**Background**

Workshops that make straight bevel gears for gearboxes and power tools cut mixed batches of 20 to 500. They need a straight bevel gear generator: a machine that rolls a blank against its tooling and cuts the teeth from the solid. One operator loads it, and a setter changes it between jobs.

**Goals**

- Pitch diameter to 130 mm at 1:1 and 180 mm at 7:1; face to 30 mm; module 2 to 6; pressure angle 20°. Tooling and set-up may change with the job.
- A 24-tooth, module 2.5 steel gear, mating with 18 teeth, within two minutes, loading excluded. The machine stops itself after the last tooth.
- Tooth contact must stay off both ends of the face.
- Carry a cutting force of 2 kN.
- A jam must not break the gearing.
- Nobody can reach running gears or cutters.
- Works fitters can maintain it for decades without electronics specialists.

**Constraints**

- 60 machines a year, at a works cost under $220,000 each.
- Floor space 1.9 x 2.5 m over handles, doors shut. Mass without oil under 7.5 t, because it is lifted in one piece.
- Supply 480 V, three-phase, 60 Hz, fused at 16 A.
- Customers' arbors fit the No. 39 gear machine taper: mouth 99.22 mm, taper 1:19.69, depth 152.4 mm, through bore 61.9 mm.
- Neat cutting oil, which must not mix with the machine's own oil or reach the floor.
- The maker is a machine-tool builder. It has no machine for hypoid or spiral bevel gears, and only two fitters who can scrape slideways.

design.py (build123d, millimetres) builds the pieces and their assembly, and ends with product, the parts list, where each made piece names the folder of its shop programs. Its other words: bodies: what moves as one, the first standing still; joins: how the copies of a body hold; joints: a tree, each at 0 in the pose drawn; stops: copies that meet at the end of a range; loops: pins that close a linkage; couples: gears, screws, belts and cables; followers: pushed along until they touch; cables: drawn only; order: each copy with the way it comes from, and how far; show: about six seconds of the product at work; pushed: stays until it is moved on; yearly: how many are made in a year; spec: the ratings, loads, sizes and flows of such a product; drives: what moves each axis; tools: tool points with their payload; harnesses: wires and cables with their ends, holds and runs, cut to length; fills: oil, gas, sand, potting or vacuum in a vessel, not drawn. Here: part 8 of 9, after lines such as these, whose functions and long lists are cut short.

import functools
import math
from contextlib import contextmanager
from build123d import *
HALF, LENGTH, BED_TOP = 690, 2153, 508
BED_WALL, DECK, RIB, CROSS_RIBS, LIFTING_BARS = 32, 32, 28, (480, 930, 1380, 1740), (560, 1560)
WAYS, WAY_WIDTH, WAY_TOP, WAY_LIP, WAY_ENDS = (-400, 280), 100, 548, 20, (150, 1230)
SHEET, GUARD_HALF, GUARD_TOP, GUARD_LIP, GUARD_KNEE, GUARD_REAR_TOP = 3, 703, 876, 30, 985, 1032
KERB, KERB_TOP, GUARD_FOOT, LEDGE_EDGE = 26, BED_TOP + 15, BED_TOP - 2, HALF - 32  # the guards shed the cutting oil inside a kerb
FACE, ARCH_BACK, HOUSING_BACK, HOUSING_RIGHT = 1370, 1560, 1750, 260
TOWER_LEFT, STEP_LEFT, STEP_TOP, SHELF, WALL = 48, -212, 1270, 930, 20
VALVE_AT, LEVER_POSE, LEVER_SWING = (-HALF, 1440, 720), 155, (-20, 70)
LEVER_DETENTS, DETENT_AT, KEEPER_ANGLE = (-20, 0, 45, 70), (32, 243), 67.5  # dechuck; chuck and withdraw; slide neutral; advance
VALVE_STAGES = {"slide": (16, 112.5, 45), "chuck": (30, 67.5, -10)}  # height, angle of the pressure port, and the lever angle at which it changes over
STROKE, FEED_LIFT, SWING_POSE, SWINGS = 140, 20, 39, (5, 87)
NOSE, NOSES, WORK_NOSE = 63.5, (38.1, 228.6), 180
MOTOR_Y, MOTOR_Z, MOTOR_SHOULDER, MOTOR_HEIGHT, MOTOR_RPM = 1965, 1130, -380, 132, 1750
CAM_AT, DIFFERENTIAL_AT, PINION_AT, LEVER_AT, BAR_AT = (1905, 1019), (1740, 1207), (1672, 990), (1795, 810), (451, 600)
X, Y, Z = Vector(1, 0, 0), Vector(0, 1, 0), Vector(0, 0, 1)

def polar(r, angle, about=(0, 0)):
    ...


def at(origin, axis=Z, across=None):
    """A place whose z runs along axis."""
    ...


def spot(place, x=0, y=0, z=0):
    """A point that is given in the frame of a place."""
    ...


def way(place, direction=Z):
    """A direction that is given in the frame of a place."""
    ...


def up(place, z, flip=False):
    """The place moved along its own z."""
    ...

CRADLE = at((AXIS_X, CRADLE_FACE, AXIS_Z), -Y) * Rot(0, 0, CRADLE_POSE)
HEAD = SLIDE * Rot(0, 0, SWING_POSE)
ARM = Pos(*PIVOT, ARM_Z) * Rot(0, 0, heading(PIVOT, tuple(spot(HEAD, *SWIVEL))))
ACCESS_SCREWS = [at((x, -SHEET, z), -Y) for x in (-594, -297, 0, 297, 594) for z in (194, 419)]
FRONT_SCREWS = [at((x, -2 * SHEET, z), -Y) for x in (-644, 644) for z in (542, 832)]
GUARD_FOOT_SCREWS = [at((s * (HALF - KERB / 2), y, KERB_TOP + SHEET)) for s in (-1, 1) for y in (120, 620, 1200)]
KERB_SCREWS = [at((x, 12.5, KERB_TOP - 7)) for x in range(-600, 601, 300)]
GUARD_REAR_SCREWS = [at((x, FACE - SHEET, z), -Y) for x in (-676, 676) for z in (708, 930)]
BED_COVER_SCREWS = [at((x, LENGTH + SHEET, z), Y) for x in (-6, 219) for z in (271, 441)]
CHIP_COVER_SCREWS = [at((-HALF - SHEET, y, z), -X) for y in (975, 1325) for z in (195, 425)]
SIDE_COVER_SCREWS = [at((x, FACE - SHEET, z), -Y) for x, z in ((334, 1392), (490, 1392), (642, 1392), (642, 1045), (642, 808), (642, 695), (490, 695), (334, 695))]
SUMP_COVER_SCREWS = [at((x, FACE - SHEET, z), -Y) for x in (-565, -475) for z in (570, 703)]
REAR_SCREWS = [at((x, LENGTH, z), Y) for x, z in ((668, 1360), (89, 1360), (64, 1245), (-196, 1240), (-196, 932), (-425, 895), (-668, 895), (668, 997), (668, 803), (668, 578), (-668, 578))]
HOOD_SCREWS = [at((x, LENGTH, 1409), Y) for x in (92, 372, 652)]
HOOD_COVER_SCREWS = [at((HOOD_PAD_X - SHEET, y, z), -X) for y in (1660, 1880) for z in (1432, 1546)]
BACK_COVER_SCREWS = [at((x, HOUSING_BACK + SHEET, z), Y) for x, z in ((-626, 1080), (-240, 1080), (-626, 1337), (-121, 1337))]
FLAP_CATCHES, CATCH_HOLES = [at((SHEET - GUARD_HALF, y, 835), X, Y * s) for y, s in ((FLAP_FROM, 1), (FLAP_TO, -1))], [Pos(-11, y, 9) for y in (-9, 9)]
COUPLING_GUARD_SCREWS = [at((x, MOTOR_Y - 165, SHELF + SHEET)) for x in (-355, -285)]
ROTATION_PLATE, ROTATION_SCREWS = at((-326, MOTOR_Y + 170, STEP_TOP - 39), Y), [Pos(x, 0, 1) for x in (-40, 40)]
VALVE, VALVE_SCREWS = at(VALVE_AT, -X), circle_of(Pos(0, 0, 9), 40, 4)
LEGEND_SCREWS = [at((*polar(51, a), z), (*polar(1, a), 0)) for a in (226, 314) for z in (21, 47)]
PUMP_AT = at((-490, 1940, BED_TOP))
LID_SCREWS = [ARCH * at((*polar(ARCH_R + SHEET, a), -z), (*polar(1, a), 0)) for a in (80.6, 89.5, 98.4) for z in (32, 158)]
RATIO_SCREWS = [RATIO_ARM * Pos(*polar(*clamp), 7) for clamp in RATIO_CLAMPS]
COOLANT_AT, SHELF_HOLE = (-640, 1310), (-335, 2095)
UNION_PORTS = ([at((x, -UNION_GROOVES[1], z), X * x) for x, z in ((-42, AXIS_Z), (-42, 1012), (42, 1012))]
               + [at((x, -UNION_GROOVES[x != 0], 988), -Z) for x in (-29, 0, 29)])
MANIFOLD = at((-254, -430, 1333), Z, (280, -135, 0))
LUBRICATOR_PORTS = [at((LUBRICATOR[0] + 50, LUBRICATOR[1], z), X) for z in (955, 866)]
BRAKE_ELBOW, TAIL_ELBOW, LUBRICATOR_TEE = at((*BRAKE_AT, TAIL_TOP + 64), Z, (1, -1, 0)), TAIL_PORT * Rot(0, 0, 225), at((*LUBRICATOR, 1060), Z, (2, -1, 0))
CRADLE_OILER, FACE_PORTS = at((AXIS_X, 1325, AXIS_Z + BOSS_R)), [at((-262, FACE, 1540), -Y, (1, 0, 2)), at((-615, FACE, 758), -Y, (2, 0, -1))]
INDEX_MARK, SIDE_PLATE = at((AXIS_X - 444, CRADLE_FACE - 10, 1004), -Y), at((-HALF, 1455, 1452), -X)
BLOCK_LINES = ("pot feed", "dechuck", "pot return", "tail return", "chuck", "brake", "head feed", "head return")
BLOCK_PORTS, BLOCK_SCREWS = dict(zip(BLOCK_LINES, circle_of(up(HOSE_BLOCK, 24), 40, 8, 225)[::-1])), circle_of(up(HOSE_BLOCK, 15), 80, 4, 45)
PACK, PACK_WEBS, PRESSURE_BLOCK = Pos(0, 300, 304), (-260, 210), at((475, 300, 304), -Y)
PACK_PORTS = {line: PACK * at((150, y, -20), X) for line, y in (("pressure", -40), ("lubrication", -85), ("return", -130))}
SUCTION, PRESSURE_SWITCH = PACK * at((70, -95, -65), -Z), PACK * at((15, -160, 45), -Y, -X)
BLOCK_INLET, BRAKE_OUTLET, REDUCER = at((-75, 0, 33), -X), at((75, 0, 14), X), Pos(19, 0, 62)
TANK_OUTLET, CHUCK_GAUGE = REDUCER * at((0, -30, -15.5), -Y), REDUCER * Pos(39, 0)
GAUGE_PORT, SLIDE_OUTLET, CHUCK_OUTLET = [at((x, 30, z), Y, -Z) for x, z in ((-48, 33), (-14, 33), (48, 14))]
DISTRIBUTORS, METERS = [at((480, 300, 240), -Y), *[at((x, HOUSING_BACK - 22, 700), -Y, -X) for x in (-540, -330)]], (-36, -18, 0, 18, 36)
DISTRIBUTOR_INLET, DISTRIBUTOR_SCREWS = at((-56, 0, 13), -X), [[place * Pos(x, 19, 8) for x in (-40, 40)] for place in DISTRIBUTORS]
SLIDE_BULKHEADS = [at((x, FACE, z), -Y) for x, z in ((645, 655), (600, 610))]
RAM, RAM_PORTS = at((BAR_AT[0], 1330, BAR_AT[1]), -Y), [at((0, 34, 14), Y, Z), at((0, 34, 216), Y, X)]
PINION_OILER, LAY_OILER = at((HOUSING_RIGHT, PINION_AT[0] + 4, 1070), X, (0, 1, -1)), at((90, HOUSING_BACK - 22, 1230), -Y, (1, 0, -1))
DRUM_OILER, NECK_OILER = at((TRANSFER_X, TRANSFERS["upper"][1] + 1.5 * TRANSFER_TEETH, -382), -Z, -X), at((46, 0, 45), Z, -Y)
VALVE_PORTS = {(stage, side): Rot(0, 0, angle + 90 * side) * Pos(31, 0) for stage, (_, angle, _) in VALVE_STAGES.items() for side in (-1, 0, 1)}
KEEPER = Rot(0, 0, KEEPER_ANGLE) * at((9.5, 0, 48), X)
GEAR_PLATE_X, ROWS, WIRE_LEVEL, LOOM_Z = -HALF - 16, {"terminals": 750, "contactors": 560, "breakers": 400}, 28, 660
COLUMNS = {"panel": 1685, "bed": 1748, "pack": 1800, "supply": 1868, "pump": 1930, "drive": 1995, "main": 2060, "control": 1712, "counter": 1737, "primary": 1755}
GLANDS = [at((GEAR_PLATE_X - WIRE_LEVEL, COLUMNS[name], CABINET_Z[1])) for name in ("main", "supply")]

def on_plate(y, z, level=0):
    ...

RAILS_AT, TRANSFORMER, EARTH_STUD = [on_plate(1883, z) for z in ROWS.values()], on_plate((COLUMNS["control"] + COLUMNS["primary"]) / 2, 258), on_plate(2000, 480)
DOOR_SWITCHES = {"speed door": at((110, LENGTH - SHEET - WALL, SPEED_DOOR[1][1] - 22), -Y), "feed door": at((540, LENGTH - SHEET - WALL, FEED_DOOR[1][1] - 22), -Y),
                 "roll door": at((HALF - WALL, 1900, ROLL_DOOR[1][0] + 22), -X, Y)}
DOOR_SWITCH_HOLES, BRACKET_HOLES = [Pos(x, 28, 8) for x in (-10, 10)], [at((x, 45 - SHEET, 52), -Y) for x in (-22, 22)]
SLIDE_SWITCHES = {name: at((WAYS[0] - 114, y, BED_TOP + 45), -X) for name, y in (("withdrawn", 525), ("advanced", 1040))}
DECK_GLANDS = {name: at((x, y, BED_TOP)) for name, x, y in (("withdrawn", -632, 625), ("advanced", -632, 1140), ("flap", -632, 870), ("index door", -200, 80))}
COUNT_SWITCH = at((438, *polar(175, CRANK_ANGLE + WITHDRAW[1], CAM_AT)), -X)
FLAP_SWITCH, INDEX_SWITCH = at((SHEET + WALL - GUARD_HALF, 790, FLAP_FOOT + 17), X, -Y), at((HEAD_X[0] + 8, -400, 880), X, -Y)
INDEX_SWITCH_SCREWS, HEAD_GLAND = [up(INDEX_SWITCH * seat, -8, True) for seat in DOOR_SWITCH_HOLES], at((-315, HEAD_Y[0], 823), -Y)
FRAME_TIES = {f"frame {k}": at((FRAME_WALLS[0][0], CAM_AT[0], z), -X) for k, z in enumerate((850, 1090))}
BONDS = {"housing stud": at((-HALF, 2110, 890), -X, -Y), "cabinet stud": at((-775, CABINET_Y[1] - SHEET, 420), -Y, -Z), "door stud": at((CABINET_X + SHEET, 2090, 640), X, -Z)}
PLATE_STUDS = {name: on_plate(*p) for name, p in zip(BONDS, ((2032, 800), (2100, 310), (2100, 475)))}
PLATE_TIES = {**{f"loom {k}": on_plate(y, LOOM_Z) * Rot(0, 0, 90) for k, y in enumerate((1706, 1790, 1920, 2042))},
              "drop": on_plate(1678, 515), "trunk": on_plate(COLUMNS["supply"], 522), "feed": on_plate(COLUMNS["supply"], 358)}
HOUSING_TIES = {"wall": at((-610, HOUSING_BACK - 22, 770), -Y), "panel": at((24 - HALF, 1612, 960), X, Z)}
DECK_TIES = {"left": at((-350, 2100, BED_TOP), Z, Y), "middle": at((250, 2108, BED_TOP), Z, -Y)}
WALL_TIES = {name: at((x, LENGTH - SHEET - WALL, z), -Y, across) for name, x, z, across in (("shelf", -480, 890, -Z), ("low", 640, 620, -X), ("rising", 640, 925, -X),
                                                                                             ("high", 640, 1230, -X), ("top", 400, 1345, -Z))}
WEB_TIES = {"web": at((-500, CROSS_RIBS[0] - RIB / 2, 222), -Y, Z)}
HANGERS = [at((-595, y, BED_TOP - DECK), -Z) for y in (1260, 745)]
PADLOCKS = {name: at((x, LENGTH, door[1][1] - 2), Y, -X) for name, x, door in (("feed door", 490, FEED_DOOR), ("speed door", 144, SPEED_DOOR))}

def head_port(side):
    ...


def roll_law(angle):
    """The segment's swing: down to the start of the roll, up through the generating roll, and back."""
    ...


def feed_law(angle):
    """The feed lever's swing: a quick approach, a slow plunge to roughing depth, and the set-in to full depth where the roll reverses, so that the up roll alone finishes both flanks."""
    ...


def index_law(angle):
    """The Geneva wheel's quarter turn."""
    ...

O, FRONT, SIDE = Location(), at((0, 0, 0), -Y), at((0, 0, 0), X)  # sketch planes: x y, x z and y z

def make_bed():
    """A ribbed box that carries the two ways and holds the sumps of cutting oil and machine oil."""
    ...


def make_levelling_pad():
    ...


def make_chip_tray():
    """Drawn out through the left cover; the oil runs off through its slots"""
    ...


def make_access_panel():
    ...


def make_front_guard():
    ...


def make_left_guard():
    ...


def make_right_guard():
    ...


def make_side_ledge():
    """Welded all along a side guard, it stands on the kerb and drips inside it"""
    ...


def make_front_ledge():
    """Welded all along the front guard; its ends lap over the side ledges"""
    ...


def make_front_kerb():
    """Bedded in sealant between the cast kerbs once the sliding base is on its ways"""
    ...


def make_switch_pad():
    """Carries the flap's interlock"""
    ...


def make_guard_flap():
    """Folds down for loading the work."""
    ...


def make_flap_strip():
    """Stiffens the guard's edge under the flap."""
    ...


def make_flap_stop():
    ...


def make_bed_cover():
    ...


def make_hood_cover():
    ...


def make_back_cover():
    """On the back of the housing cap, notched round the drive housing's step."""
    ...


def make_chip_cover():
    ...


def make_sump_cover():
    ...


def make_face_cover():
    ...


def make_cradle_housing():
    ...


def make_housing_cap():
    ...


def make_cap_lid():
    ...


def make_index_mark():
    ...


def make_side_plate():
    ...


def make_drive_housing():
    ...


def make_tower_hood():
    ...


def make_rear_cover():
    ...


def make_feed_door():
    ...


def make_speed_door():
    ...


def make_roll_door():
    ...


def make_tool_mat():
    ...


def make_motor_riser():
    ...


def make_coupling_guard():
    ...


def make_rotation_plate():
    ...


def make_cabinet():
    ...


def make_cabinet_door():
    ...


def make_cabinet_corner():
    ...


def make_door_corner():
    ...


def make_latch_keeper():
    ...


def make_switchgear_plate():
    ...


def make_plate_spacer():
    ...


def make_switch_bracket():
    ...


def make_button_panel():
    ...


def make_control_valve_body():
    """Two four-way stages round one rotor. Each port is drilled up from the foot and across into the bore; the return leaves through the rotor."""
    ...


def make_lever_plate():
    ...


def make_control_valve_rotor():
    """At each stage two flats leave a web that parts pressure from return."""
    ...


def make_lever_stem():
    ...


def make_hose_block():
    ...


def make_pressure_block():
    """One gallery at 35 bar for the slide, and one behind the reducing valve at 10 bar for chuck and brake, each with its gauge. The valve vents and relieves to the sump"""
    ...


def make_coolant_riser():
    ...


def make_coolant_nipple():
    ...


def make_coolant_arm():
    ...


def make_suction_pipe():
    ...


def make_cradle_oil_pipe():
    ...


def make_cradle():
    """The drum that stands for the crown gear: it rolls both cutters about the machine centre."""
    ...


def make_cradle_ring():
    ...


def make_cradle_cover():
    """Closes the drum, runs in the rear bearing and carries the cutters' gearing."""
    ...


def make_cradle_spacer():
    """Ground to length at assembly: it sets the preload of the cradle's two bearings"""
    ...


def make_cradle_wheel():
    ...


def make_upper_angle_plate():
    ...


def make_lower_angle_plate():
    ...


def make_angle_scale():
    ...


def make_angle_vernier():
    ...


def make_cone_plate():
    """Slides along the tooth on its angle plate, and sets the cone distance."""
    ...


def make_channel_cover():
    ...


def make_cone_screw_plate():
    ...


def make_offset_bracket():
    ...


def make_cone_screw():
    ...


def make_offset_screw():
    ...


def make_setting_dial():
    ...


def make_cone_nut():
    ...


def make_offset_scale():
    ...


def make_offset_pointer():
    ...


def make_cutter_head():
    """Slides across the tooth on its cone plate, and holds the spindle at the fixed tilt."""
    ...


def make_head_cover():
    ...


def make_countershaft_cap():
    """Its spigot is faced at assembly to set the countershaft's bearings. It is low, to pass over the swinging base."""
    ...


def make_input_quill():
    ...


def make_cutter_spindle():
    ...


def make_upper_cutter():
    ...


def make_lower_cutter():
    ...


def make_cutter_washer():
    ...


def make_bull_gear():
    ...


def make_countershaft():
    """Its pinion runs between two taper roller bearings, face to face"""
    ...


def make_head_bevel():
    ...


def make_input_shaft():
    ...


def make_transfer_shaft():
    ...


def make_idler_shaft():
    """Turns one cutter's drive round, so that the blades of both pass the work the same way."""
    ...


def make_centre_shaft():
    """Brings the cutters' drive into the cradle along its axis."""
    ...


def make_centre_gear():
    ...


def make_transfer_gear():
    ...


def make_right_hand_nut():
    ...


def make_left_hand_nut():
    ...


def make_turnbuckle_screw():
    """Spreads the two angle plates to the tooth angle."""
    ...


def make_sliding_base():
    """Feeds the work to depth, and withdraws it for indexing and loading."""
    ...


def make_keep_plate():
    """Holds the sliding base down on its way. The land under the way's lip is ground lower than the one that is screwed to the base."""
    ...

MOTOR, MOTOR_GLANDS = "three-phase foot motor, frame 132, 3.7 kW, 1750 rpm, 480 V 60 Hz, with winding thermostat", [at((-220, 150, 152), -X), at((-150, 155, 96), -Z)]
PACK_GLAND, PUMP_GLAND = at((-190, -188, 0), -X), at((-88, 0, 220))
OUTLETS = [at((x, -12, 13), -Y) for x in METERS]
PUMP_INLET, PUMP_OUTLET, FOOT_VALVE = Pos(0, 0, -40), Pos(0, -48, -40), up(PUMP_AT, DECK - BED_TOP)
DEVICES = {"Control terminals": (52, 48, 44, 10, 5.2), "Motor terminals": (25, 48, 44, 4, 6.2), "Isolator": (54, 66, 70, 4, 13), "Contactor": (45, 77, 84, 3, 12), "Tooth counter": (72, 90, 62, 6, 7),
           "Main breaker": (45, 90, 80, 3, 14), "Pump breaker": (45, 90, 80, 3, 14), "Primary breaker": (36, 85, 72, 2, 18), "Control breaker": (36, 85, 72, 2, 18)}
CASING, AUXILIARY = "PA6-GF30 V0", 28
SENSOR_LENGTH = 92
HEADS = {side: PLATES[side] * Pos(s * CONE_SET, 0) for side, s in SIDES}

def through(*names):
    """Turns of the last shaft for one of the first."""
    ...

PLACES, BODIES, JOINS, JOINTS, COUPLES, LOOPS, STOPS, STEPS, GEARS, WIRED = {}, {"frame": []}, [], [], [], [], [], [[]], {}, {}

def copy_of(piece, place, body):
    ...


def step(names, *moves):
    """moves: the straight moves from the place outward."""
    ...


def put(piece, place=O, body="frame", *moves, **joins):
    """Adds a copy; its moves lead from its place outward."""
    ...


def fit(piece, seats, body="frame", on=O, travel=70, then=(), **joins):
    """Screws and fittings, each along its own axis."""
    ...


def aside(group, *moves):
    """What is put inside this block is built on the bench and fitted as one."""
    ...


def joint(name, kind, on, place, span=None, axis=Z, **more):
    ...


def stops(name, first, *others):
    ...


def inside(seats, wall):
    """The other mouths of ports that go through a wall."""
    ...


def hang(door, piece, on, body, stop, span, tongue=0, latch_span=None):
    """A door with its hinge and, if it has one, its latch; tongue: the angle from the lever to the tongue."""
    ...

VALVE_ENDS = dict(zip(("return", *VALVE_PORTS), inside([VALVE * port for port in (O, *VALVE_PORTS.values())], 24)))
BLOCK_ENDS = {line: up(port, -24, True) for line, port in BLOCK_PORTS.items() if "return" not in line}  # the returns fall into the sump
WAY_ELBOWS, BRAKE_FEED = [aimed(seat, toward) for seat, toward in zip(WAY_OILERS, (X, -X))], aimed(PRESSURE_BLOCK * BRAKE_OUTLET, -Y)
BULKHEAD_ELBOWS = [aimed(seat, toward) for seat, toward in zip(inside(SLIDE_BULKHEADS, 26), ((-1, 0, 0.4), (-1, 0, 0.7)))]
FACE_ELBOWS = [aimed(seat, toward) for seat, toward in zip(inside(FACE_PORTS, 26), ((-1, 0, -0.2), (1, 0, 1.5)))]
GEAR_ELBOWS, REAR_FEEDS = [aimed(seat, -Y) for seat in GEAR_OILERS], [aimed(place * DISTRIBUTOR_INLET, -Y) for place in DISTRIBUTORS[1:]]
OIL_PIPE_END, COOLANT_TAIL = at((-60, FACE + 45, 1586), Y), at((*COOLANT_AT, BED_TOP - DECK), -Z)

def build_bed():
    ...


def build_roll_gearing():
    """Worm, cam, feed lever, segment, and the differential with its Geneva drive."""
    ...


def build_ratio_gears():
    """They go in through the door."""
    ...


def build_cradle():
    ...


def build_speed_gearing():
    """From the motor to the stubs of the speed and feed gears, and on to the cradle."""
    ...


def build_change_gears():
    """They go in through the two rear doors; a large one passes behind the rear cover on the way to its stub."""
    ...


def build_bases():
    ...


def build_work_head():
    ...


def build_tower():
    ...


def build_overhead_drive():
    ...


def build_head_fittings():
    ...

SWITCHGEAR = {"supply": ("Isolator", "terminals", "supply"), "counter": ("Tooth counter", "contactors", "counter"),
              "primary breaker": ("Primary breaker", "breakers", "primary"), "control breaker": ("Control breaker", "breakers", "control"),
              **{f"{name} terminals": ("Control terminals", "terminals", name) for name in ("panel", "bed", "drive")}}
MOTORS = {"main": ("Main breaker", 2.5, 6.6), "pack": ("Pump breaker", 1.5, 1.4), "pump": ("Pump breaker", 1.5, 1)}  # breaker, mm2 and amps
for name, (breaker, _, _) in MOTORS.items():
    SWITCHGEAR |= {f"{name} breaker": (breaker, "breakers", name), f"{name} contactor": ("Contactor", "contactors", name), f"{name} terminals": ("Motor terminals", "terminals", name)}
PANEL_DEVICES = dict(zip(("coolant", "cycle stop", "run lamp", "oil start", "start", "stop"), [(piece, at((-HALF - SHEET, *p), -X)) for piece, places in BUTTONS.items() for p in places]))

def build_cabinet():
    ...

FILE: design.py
def build_valve():
    lever, detent = VALVE * Rot(0, 0, LEVER_POSE), VALVE * Pos(*polar(*DETENT_AT), 58)
    with aside("valve body", -X * 100):
        case, = fit("Control valve body", VALVE)
        fit("Bore plug", [port * at((18.5, 0, VALVE_STAGES[stage][0]), X) for (stage, _), port in VALVE_PORTS.items()], on=VALVE, press=case)
        fit("O-ring 15", [up(port, 0.75) for port in VALVE_PORTS.values()], on=VALVE, travel=-20)
        fit("O-ring 31", up(VALVE, 0.75), travel=-20)
        ball = copy_of("Detent ball", detent, "detent")
        step([copy_of("Detent body", detent, "frame"), ball], X * 70)
    fit("Cap screw M6x20", VALVE_SCREWS, on=VALVE)
    with aside("valve rotor", -X * 100):
        rotor, = fit("Control valve rotor", lever, "control lever")
        fit("O-ring 26", up(lever, 39), "control lever", travel=-50)
        fit("Lever stem", at((0, 21, 88), Y), "control lever", lever, press=rotor)
        fit("Ball knob", at((0, 108, 88), Y), "control lever", lever)
    keeper, = fit("Cross pin", KEEPER, on=VALVE, press=case)
    put("Lever plate", VALVE, "frame", Z * 30, -X * 12, Y * 60, Z * 400)
    fit("Button screw M4x8", LEGEND_SCREWS, on=VALVE, travel=12)
    joint("control lever", "hinge", "frame", lever, LEVER_SWING, holds_by=[ball, rotor])
    joint("detent", "slide", "frame", detent, (0, 1.5), -Z)
    stops("control lever", rotor, keeper)


def build_covers():
    with aside("cradle oil pipe", Z * 11, -Y * 50, Z * 200):
        oil_pipe = put("Cradle oil pipe", O, "frame", Z * 14, crimp=put("Pipe union 10", CRADLE_OILER))
    fit("Pipe coupling", OIL_PIPE_END, travel=30, then=[Z * 200], crimp=oil_pipe)
    fit("Hose elbow", FACE_ELBOWS[0], travel=50, then=[Z * 200])
    fit("Hose elbow", FACE_PORTS)
    for piece, place, x, z in (("Index mark", INDEX_MARK, 6, 4), ("Side plate", SIDE_PLATE, 55, 3)):
        fit(piece, place)
        fit("Button screw M4x8", [Pos(s * x, 0, z) for s in (-1, 1)], on=place)
    for piece, seats in (("Access panel", ACCESS_SCREWS), ("Bed cover", BED_COVER_SCREWS), ("Chip cover", CHIP_COVER_SCREWS), ("Sump cover", SUMP_COVER_SCREWS), ("Face cover", SIDE_COVER_SCREWS),
                         ("Cap lid", LID_SCREWS)):
        if piece == "Chip cover":
            put("Chip tray", O, "frame", -X * 1000, rests="Bed-1")
        put(piece, O, "frame", way(seats[0]) * 30)
        fit("Button screw M8x16", seats, travel=30)
    with aside("rear cover", Y * 30):
        fit("Hasp", [place * Pos(0, 6) for place in PADLOCKS.values()], weld=put("Rear cover"))
    fit("Button screw M8x16", REAR_SCREWS, travel=30)
    put("Tower hood", O, "frame", Z * 300)
    fit("Button screw M8x25", HOOD_SCREWS)
    for piece, seats in (("Hood cover", HOOD_COVER_SCREWS), ("Back cover", BACK_COVER_SCREWS)):
        put(piece, O, "frame", way(seats[0]) * 10, Z * 400)
        fit("Button screw M8x16", seats, travel=20, then=[Z * 400])
    put("Coupling guard", O, "frame", Z * 400)
    fit("Button screw M8x16", COUPLING_GUARD_SCREWS)
    fit("Rotation plate", ROTATION_PLATE)
    fit("Button screw M4x8", ROTATION_SCREWS, on=ROTATION_PLATE)
    put("Tool mat", Pos(0, 0, STEP_TOP), "frame", Z * 450, rests="Drive housing-1")
    build_change_gears()
    hang("feed door", "Feed door", O, "frame", "Drive housing-1", 165, 180, (-22, 264))
    hang("speed door", "Speed door", O, "frame", "Drive housing-1", 160, 180)
    hang("roll door", "Roll door", O, "frame", "Drive housing-1", 150, -90)
    put("Front kerb", O, "frame", -Y * 100, glue="Bed-1")
    fit("Cap screw M6x20", KERB_SCREWS)
    for piece, s in (("Left guard", -1), ("Right guard", 1)):
        mine = lambda seats: [seat for seat in seats if seat.position.X * s > 0]
        with aside(piece.lower(), X * 100 * s):
            guard = put(piece)
            put("Side ledge", O if s > 0 else Pos(0, 0, 2 * KERB_TOP + SHEET) * Rot(0, 180, 0), "frame", X * -100 * s, weld=guard)
            fit("Weld nut M8", inside(mine(FRONT_SCREWS), 2 * SHEET), travel=20, then=[X * -40 * s], weld=guard)
            if s < 0:
                fit("Switch pad", FLAP_SWITCH, weld=put("Flap strip", O, "frame", X * 80, weld=guard))
                WIRED["flap"], = fit("Door switch", FLAP_SWITCH)
                fit("Cap screw M6x20", DOOR_SWITCH_HOLES, on=FLAP_SWITCH)
                stop = put("Flap stop", Pos(SHEET - GUARD_HALF, 685), "frame", X * 80, weld=guard)
                for place in FLAP_CATCHES:
                    fit("Flap catch", place, travel=80)
                    fit("Button screw M4x12", CATCH_HOLES, on=place, travel=80)
        fit("Button screw M8x16", mine(GUARD_FOOT_SCREWS + GUARD_REAR_SCREWS), travel=30, then=[X * -28 * s])
    with aside("front guard", -Y * 100):
        put("Front ledge", O, "frame", Y * 50, weld=put("Front guard"))
    fit("Button screw M8x16", FRONT_SCREWS)
    hang("guard flap", "Guard flap", O, "frame", stop, 170)
    riser = at((*COOLANT_AT, BED_TOP))
    fit("Coolant cock", riser)
    for piece, z in (("Coolant riser", 107), ("Pipe socket", 304), ("Coolant nipple", 324)):
        fit(piece, up(riser, z))
    elbow = up(riser, 477) * Rot(0, 0, -38)
    fit("Coolant elbow", elbow)
    fit("Coolant arm", up(SIDE, 60), on=elbow, travel=30)
    fit("Coolant nozzle", up(SIDE, 215), on=elbow, travel=30)


for build in (build_bed, build_cradle, build_roll_gearing, build_tower, build_speed_gearing, build_ratio_gears, build_bases, build_work_head, build_overhead_drive, build_head_fittings,
              build_cabinet, build_covers, build_valve):
    build()

SETTING = {"swing": 2, "head": WORK_NOSE - NOSE, "depth": 0}  # for a gear of 24 teeth that runs with one of 18: root angle 49, ratio of roll 1.25


def cycle(angle):
    """The speed shaft and the cam's three followers when the cam has turned by this angle."""
    return {**SETTING, "slide": STROKE, "speed shaft": round(angle / through("motor", "feed shaft", "worm", "cam") * through("motor", "speed shaft"), 2),
            "segment": round(roll_law(angle), 3), "feed lever": round(feed_law(angle), 3), "index": round(index_law(angle), 3)}


def upstream(name):
    """How many joints lie between this body and the frame."""
    return next((1 + upstream(j["on"]) for j in JOINTS if j["moves"] == name), 0)


def stages(name):
    return next((1 + stages(c["drive"]) for c in COUPLES if c["follows"] == name), 0)


def tip(body, seat, elbow=False):
    """Where a hose leaves its fitting, and which way."""
    return [body, spot(seat, 54, 0, 18), way(seat, X)] if elbow else [body, spot(seat, z=51), way(seat)]


def by_head(*stations):
    return [["head", spot(HEAD, *point), way(HEAD, direction)] for point, direction in stations]


def hose(*stations, d=14):
    """A hose from one tip to another; a station without a body stands still."""
    *run, (body, point, direction) = [s if len(s) == 3 else ["frame", *s] for s in stations]
    return {"d": d, "finish": "black rubber", "through": [[b, list(Vector(p)), list(Vector(v).normalized())] for b, p, v in (*run, (body, point, -direction))]}


def to_block(line):
    """From behind the work head to a port of the block in the bed's corner, with a loop behind the front guard that pays out for all root angles."""
    port, y = BLOCK_PORTS[line], 52 + 15 * ("pot feed", "dechuck", "chuck", "brake", "head return").index(line)
    return [((350, y, 780), -X), ((170, y, 675), -Z), ((320, y, 570), X), (port.position + Vector(-60, -15, 170), (1, 0.3, 0)), tip("frame", port)]


def to_drain(line):
    """The same for an overflow, whose loop falls all the way."""
    port, k = BLOCK_PORTS[line], BLOCK_LINES.index(line)
    return [((210, 125, 815 - 15 * k), (-1, -0.8, -0.1)), ((130, 45, 790 - 15 * k), (0, -1, -0.2)), ((300, 24, 755 - 15 * k), (1, 0, -0.15)), (port.position + Vector(-60, -25, 125), (1, 0.5, -0.3)), tip("frame", port)]


def lane(k, y):
    """One of six hoses that run side by side from the front bay, across the bed, and up into the cradle housing."""
    x = -555 + 18 * k
    return [((440 + 30 * k, CROSS_RIBS[0], 335), Y), *[((way_x, 620 + 20 * k, 295), -X) for way_x in WAYS[::-1]], ((x, CROSS_RIBS[1] - 60, 320), Y), ((x, 1300, 320), Y), ((x, y, 500), Z)]


def to_valve(k, port):
    end = VALVE_ENDS[port]
    return [*lane(k, 1456 + 1.1 * (end.position.Y - VALVE_AT[1])), tip("frame", end)]


def metered(block, k):
    outlet = DISTRIBUTORS[block] * OUTLETS[k]
    return spot(outlet, z=32), way(outlet)


def to_rear(k, x):
    """One of four hoses that leave by the hole in the cradle housing's back and run along it."""
    across, z = polar(12, 315 - 90 * k, (-300, 860))
    return [((across, HOUSING_BACK - 45, z), Y), ((across, HOUSING_BACK - 5, z), Y), *[((way_x, 1770 + 12 * k, 860), X) for way_x in (-220, x)]]


UNION_TIPS = [tip("head", HEAD * port) for port in UNION_PORTS]
HOSES = [
    # lubricating oil to the cutter heads
    hose(tip("upper offset", HEADS["upper"] * head_port(-1), True), ["cradle", (-196, 1070, 1435), (-0.4, 0.6, 1)], ["frame", (-257, 1160, 1570), (-0.1, 0.8, 1)],
         ["frame", (-242, 1280, 1634), (0.2, 1, 0)], tip("frame", FACE_PORTS[0], True)),
    hose(tip("lower offset", HEADS["lower"] * head_port(1), True), ["cradle", (-320, 1070, 740), (-1, 0.8, 0.6)], ["frame", (-420, 1195, 818), (-1, 0.5, 0)],
         ["frame", (-585, 1245, 690), (-0.2, 0.1, -1)], ["frame", (-500, 1290, 595), (1, 0.6, 0)], tip("frame", FACE_PORTS[1], True)),
    # overflows of the tail and of the oil pot
    hose(tip("head", HEAD * TAIL_ELBOW, True), *by_head(((198, -700, 1103), (0, -0.2, -1))), UNION_TIPS[2]),
    hose(tip("head", HEAD * LUBRICATOR_PORTS[0]), *by_head(((-148, -580, 915), (0, -0.1, -1)), ((-160, -640, 830), (0, -1, -0.5)), ((-150, -780, 800), (0.5, -1, -0.2))), *to_drain("pot return")),
    # brake, lubricator and chuck
    hose(tip("head", HEAD * BRAKE_ELBOW, True), *by_head(((158, -662, 1268), (0.3, -0.7, -1)), ((205, -735, 1109), (-0.1, 0, -1)), ((119, -720, 996), (-1, 0.2, -0.9)),
                                                         ((16, -705, 918), (-1, 0.1, -1)), ((-15, -725, 822), (0.2, -0.9, -1)), ((15, -810, 785), (0.2, -1, -0.3))), *to_block("brake")),
    hose(tip("head", HEAD * LUBRICATOR_TEE, True), *by_head(((-213, -650, 946), (0, -0.1, -1)), ((-195, -625, 868), (1, 0.3, 0)), ((-185, -650, 950), (0.2, -0.2, 1))), UNION_TIPS[1]),
    hose(UNION_TIPS[0], *by_head(((-208, -672, 961), (-0.2, -0.1, -1)), ((-140, -755, 810), (1, -1, -0.5))), *to_block("dechuck")),
    hose(UNION_TIPS[3], *by_head(((-22, -690, 825), (0.2, -0.8, -1)), ((-5, -810, 790), (0.1, -1, -0.3))), *to_block("pot feed")),
    hose(UNION_TIPS[4], *by_head(((6, -780, 818), (0, -1, -0.6))), *to_block("chuck")),
    hose(UNION_TIPS[5], *by_head(((51, -680, 815), (0.4, -0.6, -1)), ((20, -830, 790), (-1, -0.3, -0.1))), *to_drain("tail return")),
    # the distributor on the work head: feed and return
    hose(["head", spot(HEAD * MANIFOLD, -94), way(HEAD * MANIFOLD, -X)], *by_head(((-335, -335, 1318), (1, 0.6, 0)), ((-60, -245, 1312), (1, 0, 0)), ((70, -252, 1308), (1, 0, -0.2)), ((205, -262, 1170), (0.2, -0.1, -1)),
                                                                                  ((235, -420, 790), (0.3, -1, -0.3))), ["frame", (528, 400, 813), (1, -0.2, 0)], ["frame", (625, 290, 700), (0, -1, -1)], tip("frame", BLOCK_PORTS["head feed"])),
    hose(["head", spot(HEAD * MANIFOLD, z=82), Z], *by_head(((-170, -300, 1400), (0.6, 1, -0.5)), ((-40, -228, 1315), (1, 0, 0)), ((70, -232, 1308), (1, 0, -0.2)), ((205, -242, 1170), (0.2, -0.1, -1)),
                                                            ((255, -420, 760), (0.3, -1, -0.2)), ((215, -790, 730), (-0.6, -1, 0))), *to_block("head return")),
    # pump to pressure block, on to the valve, and back through the filter; the reducing valve's tank line ends under the oil
    hose(tip("frame", PACK_PORTS["pressure"]), tip("frame", PRESSURE_BLOCK * up(BLOCK_INLET, 36))),
    hose(tip("frame", PACK_PORTS["return"]), ((300, 172, 300), (1, 0.1, 0.4)), ((372, 290, 385), (0.2, 1, 0)), *to_valve(0, "return")),
    hose(tip("frame", PRESSURE_BLOCK * TANK_OUTLET), ((485, 250, 175), (-0.5, 0, -1)), ((440, 245, 110), (-0.5, 0, -1)), ((400, 240, DECK + 9), Vector(1, 0, 0.4))),
    hose(tip("frame", PRESSURE_BLOCK * SLIDE_OUTLET, True), *to_valve(1, ("slide", 0))),
    hose(tip("frame", PRESSURE_BLOCK * CHUCK_OUTLET, True), *to_valve(2, ("chuck", 0))),
    hose(tip("frame", BRAKE_FEED, True), (spot(BLOCK_ENDS["brake"], z=100), Z), tip("frame", BLOCK_ENDS["brake"])),
    # valve to chuck and slide
    hose(tip("frame", BLOCK_ENDS["dechuck"]), ((545, 300, 382), Y), *to_valve(3, ("chuck", -1))),
    hose(tip("frame", BLOCK_ENDS["chuck"]), ((590, 290, 365), Y), *to_valve(4, ("chuck", 1))),
    hose(tip("frame", VALVE_ENDS["slide", 1]), ((-470, 1420, 728), (1, 0.3, -0.2)), ((-250, 1450, 660), X), ((250, 1450, 660), X), ((455, 1425, 672), (1, -0.2, 0)), tip("frame", BULKHEAD_ELBOWS[1], True)),
    hose(tip("frame", VALVE_ENDS["slide", -1]), ((-510, 1512, 690), (1, 0.3, -0.3)), ((-250, 1480, 660), X), ((250, 1480, 660), X), ((480, 1440, 700), (1, -0.3, 0)), tip("frame", BULKHEAD_ELBOWS[0], True)),
    # lubricating oil to the work head, the ways and the second distributor
    hose(tip("frame", PACK_PORTS["lubrication"]), tip("frame", DISTRIBUTORS[0] * DISTRIBUTOR_INLET)),
    *[hose(metered(0, k), ((470 + 25 * k, 215, 125), (0.4, -1, 0)), (spot(BLOCK_ENDS[line], z=280), Z), tip("frame", BLOCK_ENDS[line]), d=10) for k, line in enumerate(("pot feed", "head feed"))],
    *[hose(metered(0, 2 + k), ((560, 280, 112 + 20 * k), X), ((612 - 14 * k, 360, 130 + 20 * k), Y), ((570 - 20 * k, 600, 200), (-0.2, 1, 0.3)), ((WAYS[1], 790 - 30 * k, 300), -X),
           (((-100, 775, 420), (-1, 0, 0.5)), ((125, 760, 380), Z))[k], tip("frame", seat, True), d=10) for k, seat in enumerate(WAY_ELBOWS)],
    hose(metered(0, 4), ((555, 282, 155), X), ((592, 360, 240), (0, 1, 1.2)), *lane(5, 1490), ((-458, 1560, 660), (0, 1, 1)), tip("frame", REAR_FEEDS[0], True), d=10),
    # the third distributor serves the cradle pinion, the tower, the speed case, the lay gears and the gears in the cradle
    hose(metered(1, 0), ((-470, 1660, 800), (0.5, -1, 0)), ((-370, 1600, 710), (1, -0.3, -0.5)), tip("frame", REAR_FEEDS[1], True), d=10),
    hose(metered(2, 0), *to_rear(0, 210), ((280, 1768, 950), Z), tip("frame", PINION_OILER, True), d=10),
    hose(metered(2, 1), *to_rear(1, 150), ((215, 1780, 950), Z), ((205, 1785, 1400), Z), ((185, 1740, 1530), (0, -0.5, 1)), tip("arm", ARM * NECK_OILER, True), d=10),
    hose(metered(2, 2), *to_rear(2, 110), ((175, 1800, 950), Z), ((160, 1805, 1190), Z), tip("frame", GEAR_ELBOWS[0], True), d=10),
    hose(metered(2, 3), ((-330, 1690, 785), (1, -0.3, 0)), ((-100, 1708, 740), X), ((130, 1710, 860), (1, 0, 1.2)), ((195, 1710, 1060), Z), tip("frame", LAY_OILER, True), d=10),
    hose(metered(2, 4), ((-440, 1708, 1000), (-0.2, 0, 1)), ((-400, 1700, 1270), (0.7, 0, 1)), ["cradle", (-190, 1700, 1275), (1, 0, -0.4)], tip("cradle", CRADLE * DRUM_OILER, True), d=10),
    # the second serves the spray pipe, the cradle bearing and the cutter heads
    hose(metered(1, 1), ((-430, 1692, 835), (1, 0, 0.3)), *to_rear(3, 260), ((342, 1805, 980), Z), ((342, 1805, 1190), Z), tip("frame", GEAR_ELBOWS[1], True), d=10),
    hose(metered(1, 2), ((-490, 1560, 1100), (0, -0.5, 1)), ((-440, 1500, 1380), (0.4, 0, 1)), ((-140, 1520, 1580), X), tip("frame", OIL_PIPE_END), d=10),
    hose(metered(1, 3), ((-510, 1550, 1100), (0, -0.5, 1)), ((-465, 1460, 1380), (0.4, -0.2, 1)), tip("frame", FACE_ELBOWS[0], True), d=10),
    hose(metered(1, 4), ((-560, 1630, 830), (0.1, -1, 0.3)), ((-545, 1480, 850), -Y), tip("frame", FACE_ELBOWS[1], True), d=10),
    # cutting oil from the sump through its pump to the cock
    hose((spot(FOOT_VALVE, z=120), Z), (spot(PUMP_AT * PUMP_INLET), -Z), d=41),
    hose((spot(PUMP_AT * PUMP_OUTLET), -Z), ((-520, 1720, 260), -Y), ((-580, 1420, 262), (-0.2, -1, 0)), (spot(COOLANT_TAIL, z=55), -Z), d=33),
]


# ---- Wiring. Between two ends or holds a run has its free length, then the points along which the fitter leads it.

HARNESSES, PHASES, CONTROL_AMPS = [], (("L1", "brown"), ("L2", "black"), ("L3", "grey")), 4
CUT_LENGTHS = {"Supply": (58, 165), "Main motor": (170, 18, 276), "Bed": (170, 230, 185, 735, 535, 235, 190, 235, 190, 480, 485, 135, 345, 535, 320, 280, 1150, 160),
               "Drive": (160, 170, 56, 160, 245, 445, 620, 465, 315, 315, 480, 420, 242, 175, 260, 125, 335, 355), "Advance hose": (345,), "Withdraw hose": (290,),
               "Housing bond": (110,), "Cabinet bond": (125,), "Door bond": (265,)}


def harness(name, ends, holds, runs, **conductors):
    lengths, laid = iter(CUT_LENGTHS.get(name, ())), []
    for run in runs:
        run = run if isinstance(run, dict) else {"via": run, "dressed": "cables" not in conductors}
        *stations, last = run["via"]
        laid.append({**run, "via": [item for s in stations for item in ((s, next(lengths, 0)) if isinstance(s, str) else (list(s),))] + [last]})
    HARNESSES.append({"name": name, "ends": ends, "holds": holds, "runs": laid, **conductors})


def end(name, place, by="ferrule", pitch=4):
    return {"on": WIRED[name], "by": by, "at": list(place.position), "out": list(way(place)), "row": list(way(place, X)), "pitch": pitch}


def clamps(name, side, auxiliary=False):
    """The row of terminals at the top (1) or bottom (-1) of a rail device."""
    piece, row, column = SWITCHGEAR[name]
    _, high, _, _, pitch = DEVICES[piece]
    mouth = over_plate(COLUMNS[column] + AUXILIARY * auxiliary, ROWS[row] + side * high / 2, WIRE_LEVEL)
    return end(name, at(mouth, side * Z, -X if auxiliary else Y), pitch=6 if auxiliary else pitch)


def over_plate(y, z, level=12):
    return on_plate(y, z, level).position


def ties(places, names, lift=11):
    return {name: {"tie": WIRED[name], "at": list(spot(places[name], z=lift)), "along": list(way(places[name], Y))} for name in names}


def gland(name, place):
    return {"by": WIRED[name], "at": list(spot(place, z=12)), "along": list(way(place))}


def fork(point, along):
    return {"at": list(point), "along": list(Vector(along).normalized())}


def tied(*stations):
    return {"via": stations, "cover": "ties"}

def phases(net, start, finish, mm2, amps, count=3):
    return [[f"{net} {phase}", f"{start}.{k + 1}", f"{finish}.{k + 1}", f"{mm2} mm2 600 V {colour}", amps] for k, (phase, colour) in enumerate(PHASES[:count])]


def power_cable(net, start, finish, mm2, amps):
    cores = [[f"{net} {phase}", str(k + 1), str(k + 1), colour, amps] for k, (phase, colour) in enumerate(PHASES)]
    return {"kind": f"4x{mm2} oil-proof cable", "from": start, "to": finish, "cores": cores + [["PE", "4", "4", "green-yellow", 0]]}


def switch_cables(block, switches):
    """Each switch takes the next two terminals of its block; neighbours on one net are bridged there."""
    return [{"kind": "2x0.75 oil-proof " + ("robot cable" if name == "index door" else "cable"), "from": block, "to": name,
             "cores": [[net, str(2 * k + pin), str(pin), colour, CONTROL_AMPS] for pin, net, colour in zip((1, 2), nets, ("brown", "black"))]}
            for k, (name, nets) in enumerate(switches.items())]


def chains(nets):
    """Control wires: each net loops from terminal to terminal."""
    return [[net, a, b, f"0.75 mm2 {'white' if net == 'N' else 'red'}", CONTROL_AMPS] for net, pins in nets.items() for a, b in zip(pins.split(", "), pins.split(", ")[1:])]


def wire_cabinet():
    supply = COLUMNS["supply"]
    harness("Supply", {"mains": {"by": "open", "at": list(spot(GLANDS[1], z=70)), "out": list(-Z)}, "isolator": clamps("supply", 1)}, {"gland": gland("supply gland", GLANDS[1])},
            [["mains", "gland", "isolator"]], cables=[power_cable("supply", "mains", "isolator", 2.5, 9.5)])
    turn = lambda y, z: [over_plate((supply + y) / 2, z, 20)] if abs(y - supply) < 100 else [over_plate(supply + 40, z, 12), over_plate(y - 40, z, 24)]
    harness("Power feed", {"isolator": clamps("supply", -1), "primary": clamps("primary breaker", 1), **{name: clamps(f"{name} breaker", -1) for name in MOTORS},
                           "earth": end("earth", EARTH_STUD * at((0, 0, 4), X, Z), "ring M6")},
            {**ties(PLATE_TIES, ("trunk", "feed"), 13), "split": fork(over_plate(supply, 330, 14), -Z)},
            [["isolator", over_plate(supply, 640, 30), "trunk", over_plate(supply, 420, 18), over_plate(supply, 385, 18), "feed", "split"], ["trunk", over_plate(1835, 488, 10), over_plate(1775, 488, 12), "primary"],
             ["trunk", over_plate(1900, 480, 8), "earth"], *[["split", *turn(COLUMNS[name], 275 if name == "main" else 298), name] for name in MOTORS]],
            wires=[*phases("bus", "isolator", "main", 2.5, 9), *phases("bus", "main", "pump", 2.5, 2.4), *phases("bus", "pump", "pack", 2.5, 1.4), *phases("bus", "isolator", "primary", 2.5, 0.4, 2),
                   ["PE", "isolator.4", "earth.1", "2.5 mm2 green-yellow"]])
    # The drive housing, the cabinet and its door are each bonded to the earthed switchgear plate
    for name, bow in zip(BONDS, ((-708, 2052, 868), (-745, 2118, 365), (-780, 2124, 540))):
        lug = lambda place, toward: at(spot(place, z=4), toward, way(place))
        harness(f"{name.split()[0].title()} bond", {"plate": end(("plate", name), lug(PLATE_STUDS[name], Z), "ring M6"), "stud": end(name, lug(BONDS[name], way(BONDS[name], X)), "ring M6")}, {},
                [{"via": ["plate", bow, "stud"]}], wires=[["PE", "plate.1", "stud.1", "4 mm2 flex green-yellow"]])
    for name, (_, mm2, amps) in MOTORS.items():
        for net, start, finish in ((f"{name} protected", "breaker", "contactor"), (name, "contactor", "terminals")):
            harness(f"{name.title()} {start} link", {start: clamps(f"{name} {start}", 1), finish: clamps(f"{name} {finish}", -1)}, {}, [[start, finish]], wires=phases(net, start, finish, mm2, amps))
    for name, wires in (("primary", phases("primary", "breaker", "winding", 1.5, 0.4, 2)), ("control", chains({"24 V": "winding.1, breaker.1", "N": "winding.2, breaker.2"}))):
        winding = at(over_plate(COLUMNS[name], TRANSFORMER.position.Z + 46, WIRE_LEVEL), Z, Y)
        harness(f"{name.title()} link", {"breaker": clamps(f"{name} breaker", -1), "winding": end("transformer", winding, pitch=18)}, {}, [["breaker", "winding"]], wires=wires)
    # A contactor's pins 1 and 2 are its coil, 3 and 4 its holding contact. The counter's are supply, neutral, count, reset, and 5 and 6 its contact.
    ends = {"breaker": clamps("control breaker", 1), "counter": clamps("counter", 1),
            **{name: clamps(f"{name} terminals", -1) for name in ("panel", "bed", "drive")}, **{name: clamps(f"{name} contactor", 1, True) for name in MOTORS}}
    forks = {"corner": fork(over_plate(1678, 620, 13), Z), "middle": fork(over_plate(1730, LOOM_Z, 13), Y)}
    harness("Control loom", ends, {**ties(PLATE_TIES, ("drop", *(f"loom {k}" for k in range(4)))), **forks},
            [["breaker", "drop", "corner", "loom 0", "middle", "loom 1", "loom 2", "loom 3"], ["corner", "panel"],
             ["middle", "counter"], ["middle", "bed"], *[[f"loom {k}", name] for k, name in ((1, "pack"), (2, "pump"), (2, "drive"), (3, "main"))]],
            wires=chains({"L": "panel.1, breaker.1, counter.1, bed.9, drive.9", "N": "panel.7, breaker.2, counter.2, pack.2, pump.2, main.2", "not stopped": "panel.2, pack.3",
                          "oil on": "pack.4, panel.3, bed.1, pack.1", "index shut": "bed.6, drive.1", "motor cool": "drive.8, panel.8", "ready": "panel.4, bed.7",
                          "advanced": "bed.8, counter.5", "counting": "counter.6, main.3",
                          "run": "main.4, panel.5, main.1", "coolant on": "panel.6, pump.1", "count": "drive.10, counter.3", "reset": "bed.10, counter.4"}))


def wire_machine():
    terminal_box = Pos(MOTOR_SHOULDER, MOTOR_Y, MOTOR_Z - MOTOR_HEIGHT)
    harness("Main motor", {"terminals": clamps("main terminals", 1), "motor": end("motor", terminal_box * up(MOTOR_GLANDS[0], 25), "screw")},
            {"gland": gland("main gland", GLANDS[0]), "mouth": fork(spot(GLANDS[0], z=30), Z)}, [["terminals", "gland", "mouth"], {"via": ["mouth", (-738, 2085, 1085), "motor"], "cover": "grey conduit 18"}],
            cables=[power_cable("main", "terminals", "motor", *MOTORS["main"][1:])])

    harness("Button panel", {"panel": clamps("panel terminals", 1), **{name: end(name, up(seat, -45, True), pitch=10) for name, (_, seat) in PANEL_DEVICES.items()}},
            {"tie": ties(HOUSING_TIES, ["panel"])["panel"], **{f"fork {k}": fork((-590, y, 922), -Y) for k, y in enumerate((1590, 1535, 1472))}},
            [["panel", (-736, 1682, 850), (-700, 1677, 884), (-668, 1677, 884), (-645, 1660, 930), "tie", (-640, 1590, 940), (-615, 1620, 925), "fork 0", "fork 1", "fork 2"],
             *[[f"fork {k}", name] for k, names in enumerate((("stop", "coolant"), ("start", "oil start"), ("run lamp", "cycle stop"))) for name in names]],
            wires=chains({"L": "panel.1, stop.1", "not stopped": "panel.2, stop.2, oil start.1", "oil on": "panel.3, oil start.2", "ready": "panel.4, start.1, cycle stop.2",
                          "run": "panel.5, coolant.1, start.2, run lamp.1", "coolant on": "panel.6, coolant.2", "N": "panel.7, run lamp.2", "motor cool": "panel.8, cycle stop.1"}))

    hangers = dict(zip(("hanger 0", "hanger 1"), HANGERS))
    harness("Bed", {"terminals": clamps("bed terminals", 1) | {"fitted_in_place": True}, "power": clamps("pack terminals", 1), "pack": end("pack", PACK * up(PACK_GLAND, 20), "screw"),
                    "pressure": end("pressure", PRESSURE_SWITCH * at((30, 0, 66), X), "screw"), **{name: end(name, up(place, SENSOR_LENGTH), "screw", 2.5) for name, place in SLIDE_SWITCHES.items()},
                    "flap": end("flap", FLAP_SWITCH * at((-18, 0, 9), -X), "screw", 2.5), "index door": end("index door", HEAD * INDEX_SWITCH * at((18, 0, 9), X), "screw", 2.5)},
            {"bush": fork((-706, 1690, 872), X), **ties(HOUSING_TIES, ["wall"], 15), **ties(hangers, hangers, 99), **ties(WEB_TIES, ["web"], 13), "front": fork((-340, 112, 325), X),
             **{f"{name} gland": gland(f"{name} gland", place) for name, place in (DECK_GLANDS | {"head": HEAD * HEAD_GLAND}).items()}},
            [["terminals", (-765, 1725, 850), "bush"], ["power", (-780, 1750, 868), "bush"], tied("bush", (-640, 1695, 866), "wall", (-595, 1620, 610), (-550, 1496, 546), (-570, 1470, 400), "hanger 0", "hanger 1"),
             ["hanger 0", (-628, 1150, 425), "advanced gland", (-655, 1090, 590), "advanced"], ["hanger 1", (-628, 635, 425), "withdrawn gland", (-655, 575, 590), "withdrawn"],
             tied("hanger 1", (-590, 480, 330), (-570, 425, 250), "web", (-430, 380, 230), (-440, 160, 290), "front"), ["front", "pack"], ["front", (-200, 72, 355), "pressure"],
             ["hanger 0", (-610, 1000, 385), (-628, 880, 425), "flap gland", (-660, 865, 720), "flap"],
             ["front", (-230, 82, 400), "index door gland", (-230, 70, 680), (-480, 80, 640), (-480, 130, 780), (-100, 90, 830), spot(HEAD, -315, -640, 823), "head gland", spot(HEAD, -325, -462, 845), "index door"]],
            cables=[power_cable("pack", "power", "pack", *MOTORS["pack"][1:]),
                    *switch_cables("terminals", {"pressure": ("oil on", "pressure up"), "flap": ("pressure up", "flap shut"), "index door": ("flap shut", "index shut"),
                                                 "advanced": ("ready", "advanced"), "withdrawn": ("L", "reset")})])

    harness("Drive", {"terminals": clamps("drive terminals", 1), "power": clamps("pump terminals", 1), "pump": end("pump", PUMP_AT * up(PUMP_GLAND, 20), "screw"),
                      "thermostat": end("motor", terminal_box * up(MOTOR_GLANDS[1], 25), "screw"), "count": end("count", up(COUNT_SWITCH, SENSOR_LENGTH), "screw", 2.5),
                      **{name: end(name, place * at((18, 0, 9), X), "screw", 2.5) for name, place in DOOR_SWITCHES.items()}},
            {"bush": fork((-706, 1965, 876), X), "inside": fork((-650, 1965, 876), X), **ties(DECK_TIES, DECK_TIES, 14), **ties(FRAME_TIES, FRAME_TIES),
             **ties(WALL_TIES, ("shelf", "low", "rising", "high"), 14), **ties(WALL_TIES, ["top"], 9)},
            [["terminals", (-765, 1985, 850), "bush"], ["power", (-770, 1942, 850), "bush"], ["bush", "inside", "pump"], tied("inside", (-580, 2050, 885), "shelf", (-410, 2105, 700), "left", "middle", "low", "rising", "high"),
             {"via": ["shelf", (-350, 2098, 885), (*SHELF_HOLE, SHELF), (-385, 2115, 985), (-470, 2135, 985), "thermostat"], "cover": "sleeve"},
             ["middle", (335, 2040, 600), "frame 0", "frame 1", (300, CAM_AT[0], 1165), "count"], ["low", (655, 2050, 700), "roll door"], ["high", "feed door"], ["high", (610, 2112, 1320), (520, 2112, 1342), "top", (170, 2121, 1290), "speed door"]],
            cables=[power_cable("pump", "power", "pump", *MOTORS["pump"][1:]),
                    *switch_cables("terminals", {"roll door": ("index shut", "roll shut"), "feed door": ("roll shut", "feed shut"), "speed door": ("feed shut", "speed shut"),
                                                 "thermostat": ("speed shut", "motor cool"), "count": ("L", "count")})])


def plumb_slide():
    """The cylinder moves with the feed bar, so its two hoses flex at every tooth."""
    for name, bulkhead, port, bow in zip(("Advance hose", "Withdraw hose"), SLIDE_BULKHEADS, RAM_PORTS, ((548, 1175, 662), (612, 1190, 615))):
        elbow = {**end("ram", at(*tip("feed", RAM * port, True)[1:]), "fitting"), "drawn": WIRED[name, "elbow"]}
        harness(name, {"housing": {**end("housing", at(*tip("frame", bulkhead)[1:]), "fitting"), "drawn": WIRED[name]}, "cylinder": elbow}, {}, [["housing", bow, "cylinder"]],
                cables=[{"kind": "rubber hose 13x6", "d": 13, "from": "housing", "to": "cylinder"}])


wire_cabinet()
wire_machine()
plumb_slide()


def copies(name, piece):
    return [place * piece for place in PLACES[name]]


if __name__ == "__main__":
    assembly = Compound(children=[
        *copies("Bed", make_bed()),  # Bed
        *copies("Levelling pad", make_levelling_pad()),  # Levelling pad
        *copies("Chip tray", make_chip_tray()),  # Chip tray
        *copies("Access panel", make_access_panel()),  # Access panel
        *copies("Front guard", make_front_guard()),  # Front guard
        *copies("Left guard", make_left_guard()),  # Left guard
        *copies("Right guard", make_right_guard()),  # Right guard
        *copies("Side ledge", make_side_ledge()),  # Side ledge
        *copies("Front ledge", make_front_ledge()),  # Front ledge
        *copies("Front kerb", make_front_kerb()),  # Front kerb
        *copies("Switch pad", make_switch_pad()),  # Switch pad
        *copies("Guard flap", make_guard_flap()),  # Guard flap
        *copies("Flap strip", make_flap_strip()),  # Flap strip
        *copies("Flap stop", make_flap_stop()),  # Flap stop
        *copies("Bed cover", make_bed_cover()),  # Bed cover
        *copies("Hood cover", make_hood_cover()),  # Hood cover
        *copies("Back cover", make_back_cover()),  # Back cover
        *copies("Chip cover", make_chip_cover()),  # Chip cover
        *copies("Sump cover", make_sump_cover()),  # Sump cover
        *copies("Face cover", make_face_cover()),  # Face cover
        *copies("Cradle housing", make_cradle_housing()),  # Cradle housing
        *copies("Housing cap", make_housing_cap()),  # Housing cap
        *copies("Cap lid", make_cap_lid()),  # Cap lid
        *copies("Index mark", make_index_mark()),  # Index mark
        *copies("Side plate", make_side_plate()),  # Side plate
        *copies("Drive housing", make_drive_housing()),  # Drive housing
        *copies("Tower hood", make_tower_hood()),  # Tower hood
        *copies("Rear cover", make_rear_cover()),  # Rear cover
        *copies("Feed door", make_feed_door()),  # Feed door
        *copies("Speed door", make_speed_door()),  # Speed door
        *copies("Roll door", make_roll_door()),  # Roll door
        *copies("Tool mat", make_tool_mat()),  # Tool mat
        *copies("Motor riser", make_motor_riser()),  # Motor riser
        *copies("Coupling guard", make_coupling_guard()),  # Coupling guard
        *copies("Rotation plate", make_rotation_plate()),  # Rotation plate
        *copies("Cabinet", make_cabinet()),  # Cabinet
        *copies("Cabinet door", make_cabinet_door()),  # Cabinet door
        *copies("Cabinet corner", make_cabinet_corner()),  # Cabinet corner
        *copies("Door corner", make_door_corner()),  # Door corner
        *copies("Latch keeper", make_latch_keeper()),  # Latch keeper
        *copies("Switchgear plate", make_switchgear_plate()),  # Switchgear plate
        *copies("Plate spacer", make_plate_spacer()),  # Plate spacer
        *copies("Switch bracket", make_switch_bracket()),  # Switch bracket
        *copies("Button panel", make_button_panel()),  # Button panel
        *copies("Control valve body", make_control_valve_body()),  # Control valve body
        *copies("Lever plate", make_lever_plate()),  # Lever plate
        *copies("Control valve rotor", make_control_valve_rotor()),  # Control valve rotor
        *copies("Lever stem", make_lever_stem()),  # Lever stem
        *copies("Hose block", make_hose_block()),  # Hose block
        *copies("Pressure block", make_pressure_block()),  # Pressure block
        *copies("Coolant riser", make_coolant_riser()),  # Coolant riser
        *copies("Coolant nipple", make_coolant_nipple()),  # Coolant nipple
        *copies("Coolant arm", make_coolant_arm()),  # Coolant arm
        *copies("Suction pipe", make_suction_pipe()),  # Suction pipe
        *copies("Cradle oil pipe", make_cradle_oil_pipe()),  # Cradle oil pipe
        *copies("Cradle", make_cradle()),  # Cradle
        *copies("Cradle ring", make_cradle_ring()),  # Cradle ring
        *copies("Cradle cover", make_cradle_cover()),  # Cradle cover
        *copies("Cradle spacer", make_cradle_spacer()),  # Cradle spacer
        *copies("Cradle wheel", make_cradle_wheel()),  # Cradle wheel
        *copies("Upper angle plate", make_upper_angle_plate()),  # Upper angle plate
        *copies("Lower angle plate", make_lower_angle_plate()),  # Lower angle plate
        *copies("Angle scale", make_angle_scale()),  # Angle scale
        *copies("Angle vernier", make_angle_vernier()),  # Angle vernier
        *copies("Cone plate", make_cone_plate()),  # Cone plate
        *copies("Channel cover", make_channel_cover()),  # Channel cover
        *copies("Cone screw plate", make_cone_screw_plate()),  # Cone screw plate
        *copies("Offset bracket", make_offset_bracket()),  # Offset bracket
        *copies("Cone screw", make_cone_screw()),  # Cone screw
        *copies("Offset screw", make_offset_screw()),  # Offset screw
        *copies("Setting dial", make_setting_dial()),  # Setting dial
        *copies("Cone nut", make_cone_nut()),  # Cone nut
        *copies("Offset scale", make_offset_scale()),  # Offset scale
        *copies("Offset pointer", make_offset_pointer()),  # Offset pointer
        *copies("Cutter head", make_cutter_head()),  # Cutter head
        *copies("Head cover", make_head_cover()),  # Head cover
        *copies("Countershaft cap", make_countershaft_cap()),  # Countershaft cap
        *copies("Input quill", make_input_quill()),  # Input quill
        *copies("Cutter spindle", make_cutter_spindle()),  # Cutter spindle
        *copies("Upper cutter", make_upper_cutter()),  # Upper cutter
        *copies("Lower cutter", make_lower_cutter()),  # Lower cutter
        *copies("Cutter washer", make_cutter_washer()),  # Cutter washer
        *copies("Bull gear", make_bull_gear()),  # Bull gear
        *copies("Countershaft", make_countershaft()),  # Countershaft
        *copies("Head bevel", make_head_bevel()),  # Head bevel
        *copies("Input shaft", make_input_shaft()),  # Input shaft
        *copies("Transfer shaft", make_transfer_shaft()),  # Transfer shaft
        *copies("Idler shaft", make_idler_shaft()),  # Idler shaft
        *copies("Centre shaft", make_centre_shaft()),  # Centre shaft
        *copies("Centre gear", make_centre_gear()),  # Centre gear
        *copies("Transfer gear", make_transfer_gear()),  # Transfer gear
        *copies("Right hand nut", make_right_hand_nut()),  # Right hand nut
        *copies("Left hand nut", make_left_hand_nut()),  # Left hand nut
        *copies("Turnbuckle screw", make_turnbuckle_screw()),  # Turnbuckle screw
        *copies("Sliding base", make_sliding_base()),  # Sliding base
        *copies("Keep plate", make_keep_plate()),  # Keep plate
